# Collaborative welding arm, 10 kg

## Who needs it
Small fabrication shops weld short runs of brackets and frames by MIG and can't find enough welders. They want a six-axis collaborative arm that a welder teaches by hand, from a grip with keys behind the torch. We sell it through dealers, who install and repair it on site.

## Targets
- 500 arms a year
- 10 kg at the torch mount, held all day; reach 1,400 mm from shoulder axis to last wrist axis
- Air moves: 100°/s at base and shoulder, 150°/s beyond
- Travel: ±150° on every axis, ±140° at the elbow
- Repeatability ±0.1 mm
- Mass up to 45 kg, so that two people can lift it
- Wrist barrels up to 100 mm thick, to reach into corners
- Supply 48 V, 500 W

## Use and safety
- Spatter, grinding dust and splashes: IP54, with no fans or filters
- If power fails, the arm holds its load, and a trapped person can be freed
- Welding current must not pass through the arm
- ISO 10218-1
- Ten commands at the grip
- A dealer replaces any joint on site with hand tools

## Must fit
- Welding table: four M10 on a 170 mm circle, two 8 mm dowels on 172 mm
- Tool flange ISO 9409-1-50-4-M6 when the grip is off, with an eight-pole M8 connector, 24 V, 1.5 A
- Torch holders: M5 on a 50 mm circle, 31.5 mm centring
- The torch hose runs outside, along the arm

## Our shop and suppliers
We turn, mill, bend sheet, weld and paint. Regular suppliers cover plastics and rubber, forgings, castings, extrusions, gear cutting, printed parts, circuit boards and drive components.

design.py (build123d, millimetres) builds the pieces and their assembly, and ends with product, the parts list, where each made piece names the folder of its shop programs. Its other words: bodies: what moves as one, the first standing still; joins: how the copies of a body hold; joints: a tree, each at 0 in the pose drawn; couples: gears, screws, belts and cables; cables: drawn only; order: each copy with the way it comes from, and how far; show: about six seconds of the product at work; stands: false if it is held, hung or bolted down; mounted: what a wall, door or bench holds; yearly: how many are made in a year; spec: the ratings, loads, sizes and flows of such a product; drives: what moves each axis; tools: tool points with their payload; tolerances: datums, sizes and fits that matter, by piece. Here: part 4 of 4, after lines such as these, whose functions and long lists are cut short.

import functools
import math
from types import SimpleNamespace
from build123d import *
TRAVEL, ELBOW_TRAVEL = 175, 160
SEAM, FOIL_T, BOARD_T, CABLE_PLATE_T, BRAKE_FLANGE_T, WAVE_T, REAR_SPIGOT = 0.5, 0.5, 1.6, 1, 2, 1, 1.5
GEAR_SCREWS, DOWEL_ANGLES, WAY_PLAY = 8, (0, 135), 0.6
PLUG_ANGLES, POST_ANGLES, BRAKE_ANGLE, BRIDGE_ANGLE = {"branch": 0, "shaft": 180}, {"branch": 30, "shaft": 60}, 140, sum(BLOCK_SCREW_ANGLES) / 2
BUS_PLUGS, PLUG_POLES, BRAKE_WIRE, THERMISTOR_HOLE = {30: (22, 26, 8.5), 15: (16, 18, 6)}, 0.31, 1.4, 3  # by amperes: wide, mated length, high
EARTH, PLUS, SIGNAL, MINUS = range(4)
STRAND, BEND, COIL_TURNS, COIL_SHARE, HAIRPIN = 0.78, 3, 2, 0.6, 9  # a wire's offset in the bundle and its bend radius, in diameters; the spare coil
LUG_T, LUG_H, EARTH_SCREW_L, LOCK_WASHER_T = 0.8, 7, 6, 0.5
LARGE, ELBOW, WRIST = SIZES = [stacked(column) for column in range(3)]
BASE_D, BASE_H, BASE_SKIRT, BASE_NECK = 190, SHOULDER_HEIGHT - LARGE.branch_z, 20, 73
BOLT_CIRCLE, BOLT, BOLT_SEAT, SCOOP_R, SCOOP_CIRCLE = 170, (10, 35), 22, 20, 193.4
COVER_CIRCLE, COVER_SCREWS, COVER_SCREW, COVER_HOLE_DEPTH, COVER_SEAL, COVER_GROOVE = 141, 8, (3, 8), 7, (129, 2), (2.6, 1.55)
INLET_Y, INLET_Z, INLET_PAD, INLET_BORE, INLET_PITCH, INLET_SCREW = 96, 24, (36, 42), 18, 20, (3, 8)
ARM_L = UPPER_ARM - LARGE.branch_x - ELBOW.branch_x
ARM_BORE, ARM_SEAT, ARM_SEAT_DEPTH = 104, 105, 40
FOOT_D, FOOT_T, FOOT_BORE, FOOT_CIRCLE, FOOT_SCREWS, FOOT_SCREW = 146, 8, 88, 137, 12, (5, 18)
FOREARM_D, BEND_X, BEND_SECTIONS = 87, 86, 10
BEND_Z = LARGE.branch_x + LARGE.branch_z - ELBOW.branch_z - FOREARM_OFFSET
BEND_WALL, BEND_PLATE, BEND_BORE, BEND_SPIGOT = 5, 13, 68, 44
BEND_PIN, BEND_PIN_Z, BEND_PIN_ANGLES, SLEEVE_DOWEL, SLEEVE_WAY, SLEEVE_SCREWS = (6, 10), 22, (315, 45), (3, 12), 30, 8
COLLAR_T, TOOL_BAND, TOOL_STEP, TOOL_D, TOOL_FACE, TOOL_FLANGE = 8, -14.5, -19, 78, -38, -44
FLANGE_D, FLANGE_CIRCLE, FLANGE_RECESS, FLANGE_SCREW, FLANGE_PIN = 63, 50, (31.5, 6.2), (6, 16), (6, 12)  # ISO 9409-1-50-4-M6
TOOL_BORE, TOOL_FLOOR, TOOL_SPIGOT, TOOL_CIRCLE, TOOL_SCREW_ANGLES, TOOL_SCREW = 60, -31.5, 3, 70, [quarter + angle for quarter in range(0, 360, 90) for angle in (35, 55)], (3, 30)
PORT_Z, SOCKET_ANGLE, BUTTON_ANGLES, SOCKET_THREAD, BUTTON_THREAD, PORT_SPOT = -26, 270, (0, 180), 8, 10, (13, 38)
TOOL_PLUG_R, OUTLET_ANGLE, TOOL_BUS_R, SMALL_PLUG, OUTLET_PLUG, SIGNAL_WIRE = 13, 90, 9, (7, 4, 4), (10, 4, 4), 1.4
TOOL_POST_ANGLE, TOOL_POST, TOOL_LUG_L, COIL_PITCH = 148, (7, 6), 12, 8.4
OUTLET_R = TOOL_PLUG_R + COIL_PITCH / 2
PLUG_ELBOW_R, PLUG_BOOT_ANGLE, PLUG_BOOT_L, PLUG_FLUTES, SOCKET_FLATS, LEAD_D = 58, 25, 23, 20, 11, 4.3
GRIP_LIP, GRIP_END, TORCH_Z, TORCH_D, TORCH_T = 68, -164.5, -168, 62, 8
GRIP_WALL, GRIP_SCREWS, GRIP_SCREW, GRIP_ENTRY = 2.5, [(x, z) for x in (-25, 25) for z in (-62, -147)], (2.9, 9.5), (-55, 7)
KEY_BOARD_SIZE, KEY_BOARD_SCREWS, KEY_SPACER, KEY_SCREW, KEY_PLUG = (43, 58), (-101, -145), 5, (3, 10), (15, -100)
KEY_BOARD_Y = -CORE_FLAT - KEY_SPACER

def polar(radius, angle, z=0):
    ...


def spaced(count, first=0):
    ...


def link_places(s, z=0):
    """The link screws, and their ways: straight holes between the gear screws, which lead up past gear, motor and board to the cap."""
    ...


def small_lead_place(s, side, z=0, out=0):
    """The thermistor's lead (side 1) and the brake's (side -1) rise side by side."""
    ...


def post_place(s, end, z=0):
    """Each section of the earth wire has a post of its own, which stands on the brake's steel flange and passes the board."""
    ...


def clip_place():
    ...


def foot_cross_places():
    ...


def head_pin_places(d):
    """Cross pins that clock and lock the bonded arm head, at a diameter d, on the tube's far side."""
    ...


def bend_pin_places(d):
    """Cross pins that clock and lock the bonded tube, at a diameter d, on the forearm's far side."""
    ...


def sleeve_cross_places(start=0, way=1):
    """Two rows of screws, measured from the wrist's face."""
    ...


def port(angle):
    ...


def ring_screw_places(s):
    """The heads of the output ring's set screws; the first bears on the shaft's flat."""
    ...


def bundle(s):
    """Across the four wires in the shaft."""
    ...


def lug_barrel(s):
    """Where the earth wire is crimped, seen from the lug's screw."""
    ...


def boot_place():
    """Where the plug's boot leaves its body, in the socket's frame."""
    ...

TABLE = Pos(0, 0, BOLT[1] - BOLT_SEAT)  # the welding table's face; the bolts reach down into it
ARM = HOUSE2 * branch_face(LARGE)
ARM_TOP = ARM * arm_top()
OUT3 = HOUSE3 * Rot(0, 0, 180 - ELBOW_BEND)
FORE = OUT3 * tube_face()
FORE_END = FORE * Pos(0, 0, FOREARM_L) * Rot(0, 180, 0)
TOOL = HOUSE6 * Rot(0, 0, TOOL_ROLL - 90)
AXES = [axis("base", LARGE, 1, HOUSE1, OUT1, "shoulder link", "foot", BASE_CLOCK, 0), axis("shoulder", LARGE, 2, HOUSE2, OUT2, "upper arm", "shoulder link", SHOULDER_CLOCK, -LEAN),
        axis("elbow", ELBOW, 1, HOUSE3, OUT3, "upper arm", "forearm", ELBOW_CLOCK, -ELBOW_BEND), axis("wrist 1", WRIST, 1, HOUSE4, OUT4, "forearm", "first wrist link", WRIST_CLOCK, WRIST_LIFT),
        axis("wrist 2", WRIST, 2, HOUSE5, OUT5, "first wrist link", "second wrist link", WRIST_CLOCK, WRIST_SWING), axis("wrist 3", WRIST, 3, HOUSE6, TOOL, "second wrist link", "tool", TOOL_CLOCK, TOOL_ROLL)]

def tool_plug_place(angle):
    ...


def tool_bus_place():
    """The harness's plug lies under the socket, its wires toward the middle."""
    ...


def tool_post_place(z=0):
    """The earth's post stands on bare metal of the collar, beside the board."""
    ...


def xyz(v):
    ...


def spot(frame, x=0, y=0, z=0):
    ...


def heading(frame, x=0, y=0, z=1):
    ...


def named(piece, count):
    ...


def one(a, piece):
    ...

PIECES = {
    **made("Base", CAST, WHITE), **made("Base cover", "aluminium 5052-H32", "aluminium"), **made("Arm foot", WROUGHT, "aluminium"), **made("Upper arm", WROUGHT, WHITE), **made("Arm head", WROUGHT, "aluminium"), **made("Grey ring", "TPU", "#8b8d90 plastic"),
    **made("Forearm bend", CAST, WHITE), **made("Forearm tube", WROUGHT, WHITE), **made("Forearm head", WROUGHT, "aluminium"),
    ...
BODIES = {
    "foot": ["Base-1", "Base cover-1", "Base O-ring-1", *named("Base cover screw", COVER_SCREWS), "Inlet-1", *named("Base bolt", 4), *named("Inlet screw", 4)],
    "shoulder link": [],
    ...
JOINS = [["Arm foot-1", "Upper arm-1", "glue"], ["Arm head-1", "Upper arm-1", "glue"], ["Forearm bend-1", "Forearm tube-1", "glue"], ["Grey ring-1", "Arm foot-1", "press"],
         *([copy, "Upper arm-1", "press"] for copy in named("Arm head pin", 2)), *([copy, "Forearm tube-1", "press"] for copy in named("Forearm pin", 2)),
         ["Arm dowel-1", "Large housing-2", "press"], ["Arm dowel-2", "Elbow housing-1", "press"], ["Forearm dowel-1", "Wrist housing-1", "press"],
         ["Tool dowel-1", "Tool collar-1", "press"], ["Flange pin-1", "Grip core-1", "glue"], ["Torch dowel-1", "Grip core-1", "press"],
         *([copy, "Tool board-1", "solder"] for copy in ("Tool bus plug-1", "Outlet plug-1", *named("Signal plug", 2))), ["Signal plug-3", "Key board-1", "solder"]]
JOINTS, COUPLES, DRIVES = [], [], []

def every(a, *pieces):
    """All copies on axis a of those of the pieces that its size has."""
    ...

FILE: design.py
for a in AXES:
    s, spun = a.s, f"{a.name} rotor"
    BODIES[a.fixed] += every(a, "housing", "face seal", "main bearing outer ring", "circular spline", "motor housing", "gear screw", "gear O-ring", "shaft seal", "stator", "bearing outer ring", "wave washer", "rear flange",
                             "brake body", "brake release", "lead grommet", "lead bush", "earth post", "earth lug", "earth screw", "motor screw", "heat block", "block screw", "thermal pad", "board pin", "long pillar", "drive board",
                             "encoder chip", "bus plug", "fused plug", "motor terminal", "brake plug", "short pillar", "cable plate", "plate grommet", "top pillar", "cap O-ring", "cap", "release seal", "cap screw", "cap foil")
    BODIES[a.driven] += every(a, "output flange", "dowel", "diamond pin", "link screw", "output grommet", "main bearing inner ring", "flexspline", "output shaft", "output screw", "cup dowel", "cup diamond pin", "output encoder ring", "ring screw")
    BODIES[spun] = every(a, "motor shaft", "wave generator", "rotor", "bearing inner ring", "snap ring", "tail seal", "brake disc", "motor encoder ring")
    JOINS += [[copy, one(a, other), how] for other, how, *pieces in (
        ("housing", "press", "face seal"), ("main bearing inner ring", "press", "output shaft"), ("output flange", "press", "dowel", "cup dowel", "output grommet"), ("output flange", "glue", "diamond pin", "cup diamond pin"),
        ("motor housing", "glue", "stator"), ("motor housing", "press", "shaft seal", "board pin"), ("motor shaft", "glue", "rotor"), ("motor shaft", "snap", "snap ring"),
        ("motor shaft", "press", "wave generator", "bearing inner ring", "tail seal", "brake disc", "motor encoder ring"), ("rear flange", "press", "lead bush"), ("brake body", "press", "lead bush"), ("heat block", "glue", "thermal pad"),
        ("drive board", "solder", "encoder chip", "bus plug", "fused plug", "motor terminal", "brake plug"), ("cap", "press", "release seal"), ("cap", "glue", "cap foil")) for copy in every(a, *pieces)]
    # The housings of the first two axes turn on their outputs; the others stand and turn their outputs.
    riding, travel = s is LARGE, ELBOW_TRAVEL if s is ELBOW else TRAVEL
    line = {"type": "hinge", "at": spot(a.house), "axis": xyz(a.way)}
    JOINTS += [{"name": a.name, "on": a.driven if riding else a.fixed, "moves": a.fixed if riding else a.driven, **line, "range": [-travel - a.angle, travel - a.angle]}, {"name": spun, "on": a.fixed, "moves": spun, **line}]
    COUPLES.append({"follows": spun, "drive": a.name, "ratio": s.ratio if riding else -s.ratio, "between": [one(a, "wave generator"), one(a, "flexspline")], "unit": True})
    # Rated is what the motor gives all day through the gear, at 71 to 74% efficiency; the gears allow 451, 140 and 51 N m on average, and 617, 204 and 70 N m to start and stop.
    # Stretched out level with full load, the shoulder holds 303 N m and the elbow 130; the base's bearing takes the shoulder's peak as a tilt.
    DRIVES.append({"joint": a.name, "by": [one(a, "stator"), one(a, "rotor")], "rated": s.rated, "peak": s.peak, "speed": s.speed, "brake": True})


# ---------------------------------------------------------------- order of assembly
def put(pieces, way=None, travel=None):
    return {"put": [pieces] if isinstance(pieces, str) else pieces, **({"from": xyz(way), "travel": travel} if way is not None else {})}


def along(frame, x=0, y=0, z=1):
    return Vector(heading(frame, x, y, z))


def fit(a, way, travel, *pieces):
    """One step for each of the pieces that the joint has, from its cap's side (way 1) or its output's (-1)."""
    return [put(every(a, piece), a.way * way, travel) for piece in pieces if every(a, piece)]


def group(name, way, travel, steps):
    return [{"group": name, "steps": steps}, put(f"@{name}", way, travel)]


def gear_steps(a):
    """Main bearing, output shaft, gear and output flange."""
    far, rings, gear = a.s.length + 10, every(a, "main bearing inner ring", "main bearing outer ring"), every(a, "flexspline", "circular spline")
    shaft, pins = fit(a, -1, far, "output shaft"), [*fit(a, -1, 20, "dowel", "diamond pin"), *fit(a, 1, 20, "cup dowel", "cup diamond pin")]
    flange = group(f"{a.name} flange", -a.way, 40, [put(one(a, "output flange")), *pins])
    if a.s.own_bearing:
        return [*group(f"{a.name} bearing", -a.way, far, [put(rings), *shaft]), *flange, put(gear, a.way, far), *fit(a, 1, far + 20, "output screw")]
    return [*group(f"{a.name} gear", a.way, far, [put(rings + gear), *shaft]), *flange, *fit(a, -1, 30, "output screw")]


def motor_steps(a):
    """Bearings and brake are pressed on while the shaft stands on the anvil by itself; a fixture then guides it into the stator."""
    up, far, (front, rear) = a.way, a.s.length, map(list, zip(every(a, "bearing inner ring"), every(a, "bearing outer ring")))
    shaft = [put(one(a, "motor shaft")), *fit(a, -1, far, "rotor"), put(front, -up, far), *fit(a, 1, far, "rear flange"), put(rear, up, 50), *fit(a, 1, 40, "snap ring"),
             put(every(a, "brake body", "brake disc", "brake release"), up, 50), *fit(a, 1, 60, "motor encoder ring")]
    return [put(one(a, "motor housing")), *fit(a, -1, 30, "shaft seal"), *fit(a, 1, far, "stator", "lead grommet", "wave washer"), *group(f"{a.name} shaft", up, far, shaft),
            *fit(a, 1, 60, "motor screw", "lead bush", "board pin"), *fit(a, -1, 30, "wave generator", "gear O-ring")]


def earth_steps(a, end):
    k = list(POST_ANGLES).index(end)
    return [put(every(a, piece)[k], a.way, 50) for piece in ("earth lug", "earth screw")]


def module(a, *steps):
    """A joint is built whole in its housing on the bench, with the harness through its shaft, and is run in and calibrated there; steps: what its branch gets first."""
    up, far, chips = a.way, a.s.length, every(a, "encoder chip")
    board = [put(one(a, "drive board")), put(chips[0], -up, 10), put([*chips[1:], *every(a, "bus plug", "fused plug", "motor terminal", "brake plug")], up, 25)]
    hub = [put(one(a, "output encoder ring")), *(put(copy, along(a.flange * place), 15) for copy, place in zip(every(a, "ring screw"), ring_screw_places(a.s)))]
    return {"group": f"{a.name} joint", "steps": [
        put(one(a, "housing")), *fit(a, -1, 10, "face seal"), *gear_steps(a), *group(f"{a.name} motor", up, far, motor_steps(a)), *fit(a, 1, far, "gear screw"), *fit(a, 1, 50, "tail seal"),
        *fit(a, 1, 90, "heat block", "block screw", "thermal pad", "earth post", "long pillar"), *group(f"{a.name} board", up, 60, board), *group(f"{a.name} ring", up, 50, hub),
        *fit(a, 1, 50, "short pillar", "cable plate", "top pillar", "plate grommet"), *earth_steps(a, "shaft"), *fit(a, -1, 20, "output grommet"), *steps]}


def link_steps(a):
    """The link screws go down their ways on a long driver."""
    s, steps = a.s, []
    for copy, place in zip(every(a, "link screw"), link_places(s)):
        seat = (a.flange * place).position
        aside, lift = min(((a.house * way).position - seat for way in link_places(s)), key=lambda v: v.length), s.link_screw[1] + 1
        steps.append({"put": [copy], "path": [xyz(a.way * lift), xyz(aside), xyz(a.way * s.length)]})
    return steps if aside.length > WAY_PLAY / 2 else fit(a, 1, s.length + 20, "link screw")


def cap_steps(a):
    """The harness from the branch is plugged in, and the joint closed."""
    return [*earth_steps(a, "branch"), *fit(a, 1, 20, "cap O-ring"), *group(f"{a.name} cap", a.way, 30, [put(one(a, "cap")), *fit(a, 1, 10, "release seal")]), *fit(a, 1, 20, "cap screw", "cap foil")]


def sideways(piece, drop):
    """Pieces that go into the grip core's recess from the side, and then up into its flange."""
    return [{"put": [f"{piece}-{k + 1}"], "path": [xyz(DOWNWARD * drop), xyz(along(TOOL, *polar(30, angle)))]} for k, angle in enumerate(spaced(4, 45))]


def crosswise(piece, frame, places):
    return [put(f"{piece}-{k + 1}", along(frame * place), 30) for k, place in enumerate(places)]


A1, A2, A3, A4, A5, A6 = AXES
DOWNWARD, KEYWARD = -A6.way, along(TOOL, 0, -1, 0)
ORDER = [
    put("Base-1"), put("Inlet-1", (0, 1, 0), 30), put(named("Inlet screw", 4), (0, 1, 0), 30), put("Base O-ring-1", (0, 0, -1), 10), put("Base cover-1", (0, 0, -1), 10), put(named("Base cover screw", COVER_SCREWS), (0, 0, -1), 10),
    put(named("Base bolt", 4), (0, 0, 1), 110), module(A1), put("@base joint", A1.way, 30), *link_steps(A1),
    module(A2, put("Arm dowel-1", along(ARM), 20)), put("@shoulder joint", A2.way, 30), *link_steps(A2),
    put("Arm foot-1", along(ARM), 30), put(named("Foot screw", FOOT_SCREWS), along(ARM), 70), put("Upper arm-1", along(ARM), 60), *crosswise("Upper arm screw", ARM, foot_cross_places()), put("Grey ring-1", along(ARM), ARM_L + 10),
    put("Cable clip-1", along(ARM * clip_place()), 20), put("Clip screw-1", along(ARM * clip_place()), 20), put(named("Blanking screw", 6), along(ARM, 0, -1, 0), 10),
    module(A3, put("Arm dowel-2", along(ARM_TOP), 20), put("Arm head-1", along(ARM_TOP), 30), put(named("Arm head screw", 8), along(ARM_TOP), 60)), put("@elbow joint", along(ARM), 60),
    *crosswise("Arm head pin", ARM, head_pin_places(ARM_SEAT)),
    *group("forearm", -A3.way, 30, [put("Forearm bend-1"), put("Forearm tube-1", along(FORE), 50), *crosswise("Forearm pin", FORE, bend_pin_places(FOREARM_D))]), *link_steps(A3),
    module(A4, put("Forearm dowel-1", along(FORE_END), 20), put("Forearm head-1", along(FORE_END), 30), put(named("Forearm head screw", SLEEVE_SCREWS), along(FORE_END), 50)), put("@wrist 1 joint", along(FORE), 50),
    *crosswise("Forearm screw", FORE_END, sleeve_cross_places()),
    module(A5), put("@wrist 2 joint", -A4.way, 20), *link_steps(A4), module(A6), put("@wrist 3 joint", -A5.way, 20), *link_steps(A5),
    *group("tool collar", DOWNWARD, 20, [put("Tool collar-1"), put("Tool dowel-1", DOWNWARD, 20), put("Tool earth post-1", DOWNWARD, 20)]), *link_steps(A6), *(step for a in AXES for step in cap_steps(a)),
    put(named("Tool board spacer", 3), DOWNWARD, 10), {"group": "tool board", "steps": [put("Tool board-1"), put(["Tool bus plug-1", "Outlet plug-1", *named("Signal plug", 2)], DOWNWARD, 10)]}, put("@tool board", DOWNWARD, 20),
    put(named("Tool board screw", 3), DOWNWARD, 20), put("Tool earth lug-1", DOWNWARD, 20), put("Tool earth screw-1", DOWNWARD, 20),
    {"group": "tool cup", "steps": [put("Tool end-1"), put("Tool O-ring-1", A6.way, 10), put("Tool socket-1", KEYWARD, 20), *crosswise("Teach button", TOOL, map(port, BUTTON_ANGLES))]}, put("@tool cup", DOWNWARD, 40),
    put(named("Tool end screw", len(TOOL_SCREW_ANGLES)), DOWNWARD, 50), put("Grip insulator-1", DOWNWARD, 20),
    {"group": "grip core", "steps": [put("Grip core-1"), put("Torch dowel-1", DOWNWARD, 20), put("Flange pin-1", A6.way, 20)]}, put("@grip core", DOWNWARD, 20), *sideways("Insulating bush", 8), *sideways("Flange screw", 20),
    put(named("Core blanking screw", 4), DOWNWARD, 20), put("Torch flange-1", DOWNWARD, 20), put(named("Torch flange screw", 4), DOWNWARD, 25), put(named("Key board spacer", 2), KEYWARD, 20),
    {"group": "key board", "steps": [put("Key board-1"), put("Signal plug-3", -KEYWARD, 10)]}, put("@key board", KEYWARD, 30), put(named("Key board screw", 2), KEYWARD, 30), put("Keypad-1", KEYWARD, 30),
    put("Grip front-1", KEYWARD, 50), put("Grommet-1", -KEYWARD, 50), put("Grip back-1", -KEYWARD, 50), put(named("Grip screw", 4), -KEYWARD, 50), put("Lead plug-1", KEYWARD, 20)]

# ---------------------------------------------------------------- wiring
def run(body, frame, corners, radius):
    """A cable's way from corner to corner, bent at that radius: points with their directions."""
    corners = [Vector(c) for c in corners]
    ways = [(b - a).normalized() for a, b in zip(corners, corners[1:])]
    points = [(corners[0], ways[0])]
    for corner, before, after in zip(corners[1:], ways, ways[1:]):
        half = math.radians(before.get_angle(after)) / 2
        middle = corner + (after - before).normalized() * radius * (1 / math.cos(half) - 1)
        points += [(corner - before * radius * math.tan(half), before), (middle, (before + after).normalized()), (corner + after * radius * math.tan(half), after)]
    points.append((corners[-1], ways[-1]))
    return [[body, spot(frame, *p), heading(frame, *way)] for k, (p, way) in enumerate(points) if not k or (p - points[k - 1][0]).length > 0.5]


def backward(points):
    return [[body, p, [-c for c in way]] for body, p, way in reversed(points)]


def curve(body, frame, at, steps):
    """A cable's way along at(0) to at(1)."""
    return [[body, spot(frame, *at(k / steps)), heading(frame, *(at(k / steps + 0.001) - at(k / steps - 0.001)).normalized())] for k in range(steps + 1)]


def strand(d, k, turn=0):
    """A wire's place in the bundle of four, seen from the housing; turn: 180 as the link sees it at mid travel."""
    return polar(STRAND * d, 90 * k + turn)


def pole(plug_size, k):
    """Where a wire leaves a bus plug, across it: the power poles outside, the signal lead between them."""
    return {PLUS: -1, MINUS: 1}.get(k, 0) * PLUG_POLES * plug_size[0]


def barrel_top(s, end):
    return (post_place(s, end, s.lug_z + LUG_H) * Pos(lug_barrel(s))).position


def to_branch(a, k):
    """From the plug or the earth lug down beside the motor, where the wires gather, to the hole in the branch."""
    s, size, (x, y, _) = a.s, a.s.plugs["branch"], strand(a.s.wire, k, 180)
    radius, lane, level = BEND * s.wire, pole(size, k) + {EARTH: 0.65, SIGNAL: -0.65}.get(k, 0) * s.wire, s.board_top + size[2] / 2
    start = barrel_top(s, "branch")
    top = [start, start + Vector(0, 0, radius), (s.harness_x, lane, start.Z + radius)] if k == EARTH else [(s.plug_r + size[1], lane, level), (s.harness_x, lane, level)]
    return run(a.fixed, a.house, [*top, (s.harness_x, lane, level - radius - 2), (s.harness_x - x, y, s.branch_z + radius + 4), (s.harness_x - x, y, s.branch_z - x), (s.harness_x + radius + 3, y, s.branch_z - x)], radius)


def to_shaft(a, k):
    """From the plug or the earth lug over the cable plate into its grommet, then loose through the hollow shaft to the output's grommet.

    The two grommets line up at mid travel. Between them the bundle is laid in a spare coil, over ten times what the full twist takes up.
    """
    s, size, d = a.s, a.s.plugs["shaft"], a.s.shaft_wire
    radius, level, lane, grip = BEND * d, s.board_top + size[2] / 2, -pole(size, k), strand(d, k)
    crest, mouth, top, low = max(level + 2 * radius, s.cable_plate_z + CABLE_PLATE_T + radius), -s.plug_r - size[1], s.quill_top, s.flange_t - s.collar_h
    start = barrel_top(s, "shaft")
    first = [start, (start.X, start.Y, crest)] if k == EARTH else [(mouth, lane, level), (mouth - radius, lane, level), (mouth - radius, lane, crest), (mouth + radius, lane, crest)]
    twist, swing = -a.angle if s is LARGE else a.angle, 0.4 * (s.quill_bore - bundle(s))

    def coil(t):
        share = COIL_SHARE * t
        return strand(d, k, twist * share) + polar(swing * math.sin(math.pi * t) ** 2, 360 * COIL_TURNS * t, top + (low - top) * share)

    link = a.house * Rot(0, 0, twist)
    return [*run(a.fixed, a.house, [*first, (grip.X, grip.Y, crest), (grip.X, grip.Y, s.cable_plate_z - 1)], radius), *curve(a.fixed, a.house, coil, 6 * COIL_TURNS),
            *run(a.driven, link, [(grip.X, grip.Y, low), (grip.X, grip.Y, 1 - s.flange_hub_h)], radius)]


def in_arm(k):
    """Up the upper arm, where the two power wires change sides round the others."""
    def at(t):
        swap = k in (PLUS, MINUS)
        return polar(STRAND * ELBOW.wire + 8 * swap * math.sin(math.pi * t) ** 2, 90 * k + 180 + 90 * swap * (1 - math.cos(math.pi * t)), ARM_SEAT_DEPTH + (ARM_L - 2 * ARM_SEAT_DEPTH) * t)

    return curve("upper arm", ARM, at, 6)


def in_tool(k):
    """Through the tool board to its plug, or to the earth lug."""
    d, size, (x, y, _) = WRIST.shaft_wire, WRIST.plugs["shaft"], strand(WRIST.shaft_wire, k, 90)
    end = (tool_post_place(TOOL_POST[0]) * Pos(-TOOL_LUG_L, 0, d / 2 + 0.6) if k == EARTH else tool_bus_place() * Pos(size[1] / 2, pole(size, k), size[2] / 2)).position
    return run("tool", TOOL, [(x, y, -COLLAR_T), (x, y, end.Z), end], BEND * d)


def harness(k):
    """One wire of each of the seven sections, from the inlet to the tool board."""
    x, y, _ = strand(LARGE.shaft_wire, k, 180)
    in_base = run("foot", TABLE, [(x, INLET_Y - 14, INLET_Z + y), (x, y, INLET_Z + y), (x, y, BASE_H - LARGE.plate)], 25)
    x, y, _ = strand(ELBOW.shaft_wire, k, 180)
    in_bend = run("forearm", OUT3, [(x, y, -BEND_PLATE), (x, y, x - BEND_Z), (BEND_X + BEND_SPIGOT + 10, y, x - BEND_Z)], 35)
    return [(LARGE.shaft_wire, in_base + backward(to_shaft(A1, k))), (LARGE.shaft_wire, to_branch(A1, k) + backward(to_shaft(A2, k))), (ELBOW.wire, to_branch(A2, k) + in_arm(k) + backward(to_branch(A3, k))),
            (ELBOW.shaft_wire, to_shaft(A3, k) + in_bend + backward(to_branch(A4, k))), (WRIST.shaft_wire, to_shaft(A4, k) + backward(to_branch(A5, k))),
            (WRIST.shaft_wire, to_shaft(A5, k) + backward(to_branch(A6, k))), (WRIST.shaft_wire, to_shaft(A6, k) + in_tool(k))]


def phase_lead(a, k):
    """Out of the motor's side, up past the board's edge and into its terminal."""
    s, (pitch, mouth) = a.s, a.s.terminal_mouths
    low, high = (k * s.lead_pitch, s.lead_z), (k * pitch, s.board_top + mouth)
    return run(a.fixed, a.house * Rot(0, 0, BRIDGE_ANGLE), [(s.stator / 2 - 1.5, *low), (s.lead_x, *low), (s.lead_x, *high), (s.bridge_r + s.terminal[1] / 2 - 2, *high)], BEND * s.lead)


def small_lead(a, side):
    """The lead of the winding's thermistor (side 1) or of the brake (-1) rises through the board and turns down into its plug."""
    s, radius = a.s, HAIRPIN / 2
    start, end = s.stack_top + s.end_turn if side > 0 else s.pillar_z, s.board_top + SMALL_PLUG[2]
    corners = [(start, 0), (end + radius + 0.5, 0), (end + radius + 0.5, HAIRPIN), (end, HAIRPIN)]
    return run(a.fixed, a.house, [small_lead_place(s, side, *corner).position for corner in corners], radius)


def service_loop(plug_angle, port_angle, side):
    """A lead of the tool end lies in a flat spiral, so that it is plugged in with the cup held 50 mm off."""
    radius, level, start = 3.1 * SIGNAL_WIRE, PORT_Z - 0.5 + side, tool_plug_place(plug_angle) * Pos(0, -side, SMALL_PLUG[2])
    first, last = (OUTLET_R if plug_angle == OUTLET_ANGLE else TOOL_PLUG_R), TOOL_PLUG_R + COIL_PITCH
    sweep = 360 * (last - first) / COIL_PITCH
    leave, enter = math.degrees(2 * radius / first), sweep - 25

    def at(t):
        turned_by = leave + (enter - leave) * t
        return polar(first + COIL_PITCH * turned_by / 360, plug_angle + turned_by, level)

    top, corner = start.position, polar(last, port_angle, level)
    down = run("tool", TOOL, [top, (top.X, top.Y, level), at(0)], radius)
    out = run("tool", TOOL, [at(1), corner, polar(PORT_SPOT[1] - 12, port_angle, level)], radius)
    return [*down[:-1], *curve("tool", TOOL, at, round(sweep / 45)), *out[1:]]


def cable(d, finish, points):
    return {"d": d, "finish": finish, "through": points}


# Supply, from the controller through the inlet: 48 V, fused there at 25 A (300 W on average, 500 W at peak), on the red and black wires from board to board.
#   Up to the elbow they are 3.3 mm2 in PTFE, on 30 A plugs. The elbow's board passes the rail on through a 15 A fuse: 1.3 mm2 and 15 A plugs for wrists and tool, which draw 14 A at most.
# The grey lead beside them has four cores: CAN high and low, and two enable wires at 48 V. The first feeds the gate drivers and the brake switch, the second frees the gate drivers.
#   At the stop button the controller slows the arm and closes the brakes while the motors still hold; half a second later its safety relay opens both enable wires and the 48 V contactor.
#   With no power at all, each brake has its hand release, a hexagon socket that stands open in the cap's face.
# The green and yellow wire bonds the inlet's shell, each joint and the tool collar to the controller's earth, past the bearings; each of its sections ends in lugs of its own.
#   Torch flange and grip core are insulated from them.
# The controller holds the braking resistor. A joint's section of the harness is threaded on the bench, and gets its far plug and lug there; both pass the next link's bore, so that the joint unplugs whole.
# Each drive board makes 12 V for its gate drivers and 3.3 V for its crystal-clocked controller, transceiver, three encoder chips and the bridge's thermistor, which are soldered to it.
# Motors, from the board's bridge through its terminal block and three orange PTFE leads: 29 A (axes 1, 2; 3.3 mm2), 18 A (elbow; 2 mm2), 5 A (wrists; 0.8 mm2), and 44, 27 and 9 A for two seconds.
#   These are crest values; at full speed the windings make 39, 38 and 38 V between phases. Each winding's thermistor reaches the brake's plug by the white two-core lead.
# Brakes: 48 V, 0.13 A, from the board's brake switch through the two-core blue lead; a Zener diode drops them fast.
# The tool board reads both teach buttons and serves the socket's eight poles through four two-core leads: 24 V, 1.5 A behind a resetting fuse, 0 V, RS485, two inputs and two outputs.
#   The grip's lead takes 24 V and RS485 to the key board.
CABLES = [cable(d, finish, points) for k, finish in enumerate(("#9acd32 plastic", "red plastic", "grey plastic", "black plastic")) for d, points in harness(k)]
for a in AXES:
    CABLES += [*(cable(a.s.lead, "orange plastic", phase_lead(a, k)) for k in (-1, 0, 1)), cable(BRAKE_WIRE, "blue plastic", small_lead(a, -1)), cable(BRAKE_WIRE, "white plastic", small_lead(a, 1))]
CABLES += [cable(SIGNAL_WIRE, f"{finish} plastic", service_loop(OUTLET_ANGLE, SOCKET_ANGLE, side)) for side, finish in ((-2.25, "red"), (-0.75, "grey"), (0.75, "white"), (2.25, "blue"))]
CABLES += [cable(SIGNAL_WIRE, f"{finish} plastic", service_loop(angle, angle, side)) for angle in BUTTON_ANGLES for side, finish in ((-0.75, "white"), (0.75, "black"))]
BOOT = TOOL * port(SOCKET_ANGLE) * boot_place()
LEAD_LOOP = [((39, -61, -13), (1, -0.1, -0.15)), ((62, -58, -30), (0.5, 0.35, -0.8)), ((72, -38, -51), (0.1, 0.85, -0.5)), ((65, -9, -56), (-0.55, 0.8, 0)), ((46, 0, GRIP_ENTRY[0]), (-1, 0, 0)), ((31, 0, GRIP_ENTRY[0]), (-1, 0, 0))]
CABLES += [cable(LEAD_D, "black rubber", [["tool", spot(BOOT, z=PLUG_BOOT_L), heading(BOOT)], *(["tool", spot(TOOL, *p), heading(TOOL, *way)] for p, way in LEAD_LOOP)]),
           cable(SIGNAL_WIRE, "grey plastic", run("tool", TOOL, [(31, 0, GRIP_ENTRY[0]), (21.5, 0, GRIP_ENTRY[0]), (19.5, -11, -66), (17, -13, -80), (KEY_PLUG[0], KEY_BOARD_Y + 3, KEY_PLUG[1] + 12), (KEY_PLUG[0], KEY_BOARD_Y + 3, KEY_PLUG[1] + SMALL_PLUG[0] / 2)], 3.2 * SIGNAL_WIRE))]


def show_move(seconds, *angles, **words):
    return {"move": {a.name: angle for a, angle in zip(AXES, angles)}, "seconds": seconds, **words}


product = {
    "name": "Six-axis welding cobot, 10 kg, 1400 mm",
    "yearly": 500,
    "pieces": PIECES,
    "bodies": BODIES,
    "joins": JOINS,
    # The reamer goes once more through the forearm's two pin holes when the tube sits on its spigot, so that they line up
    "tolerances": {"together": [["Forearm bend", "Forearm tube"]]},
    "joints": JOINTS,
    "couples": COUPLES,
    "drives": DRIVES,
    "tools": [{"on": "Torch flange-1", "at": spot(TOOL, z=TORCH_Z), "payload_kg": 10}],
    "cables": CABLES,
    "order": ORDER,
    "show": [show_move(1.2, -31, -24, 24, 10, -42, -90), show_move(0.6, -31, -29, 15, -4, -42, -90), show_move(1, -9, -17, -6, -20, -45, -45, steady=True), show_move(1, 17, -15, -11, -32, -44, 0, steady=True),
             show_move(1, 25, -7, -16, -5, -34, 90), show_move(0.5, 25, 1, -5, 13, -34, 90), show_move(1, 0, 0, 0, 0, 0, 0)],
    "stands": False,
    "mounted": ["Base-1", *named("Base bolt", 4)],
    "spec": {"grams": 40000, "volts": 48, "watts": 500, "ip": 54, "mates": [["Base-1", f"PCD {BOLT_CIRCLE}"], ["Tool end-1", f"PCD {FLANGE_CIRCLE}"], ["Torch flange-1", f"PCD {FLANGE_CIRCLE}"]]},
}
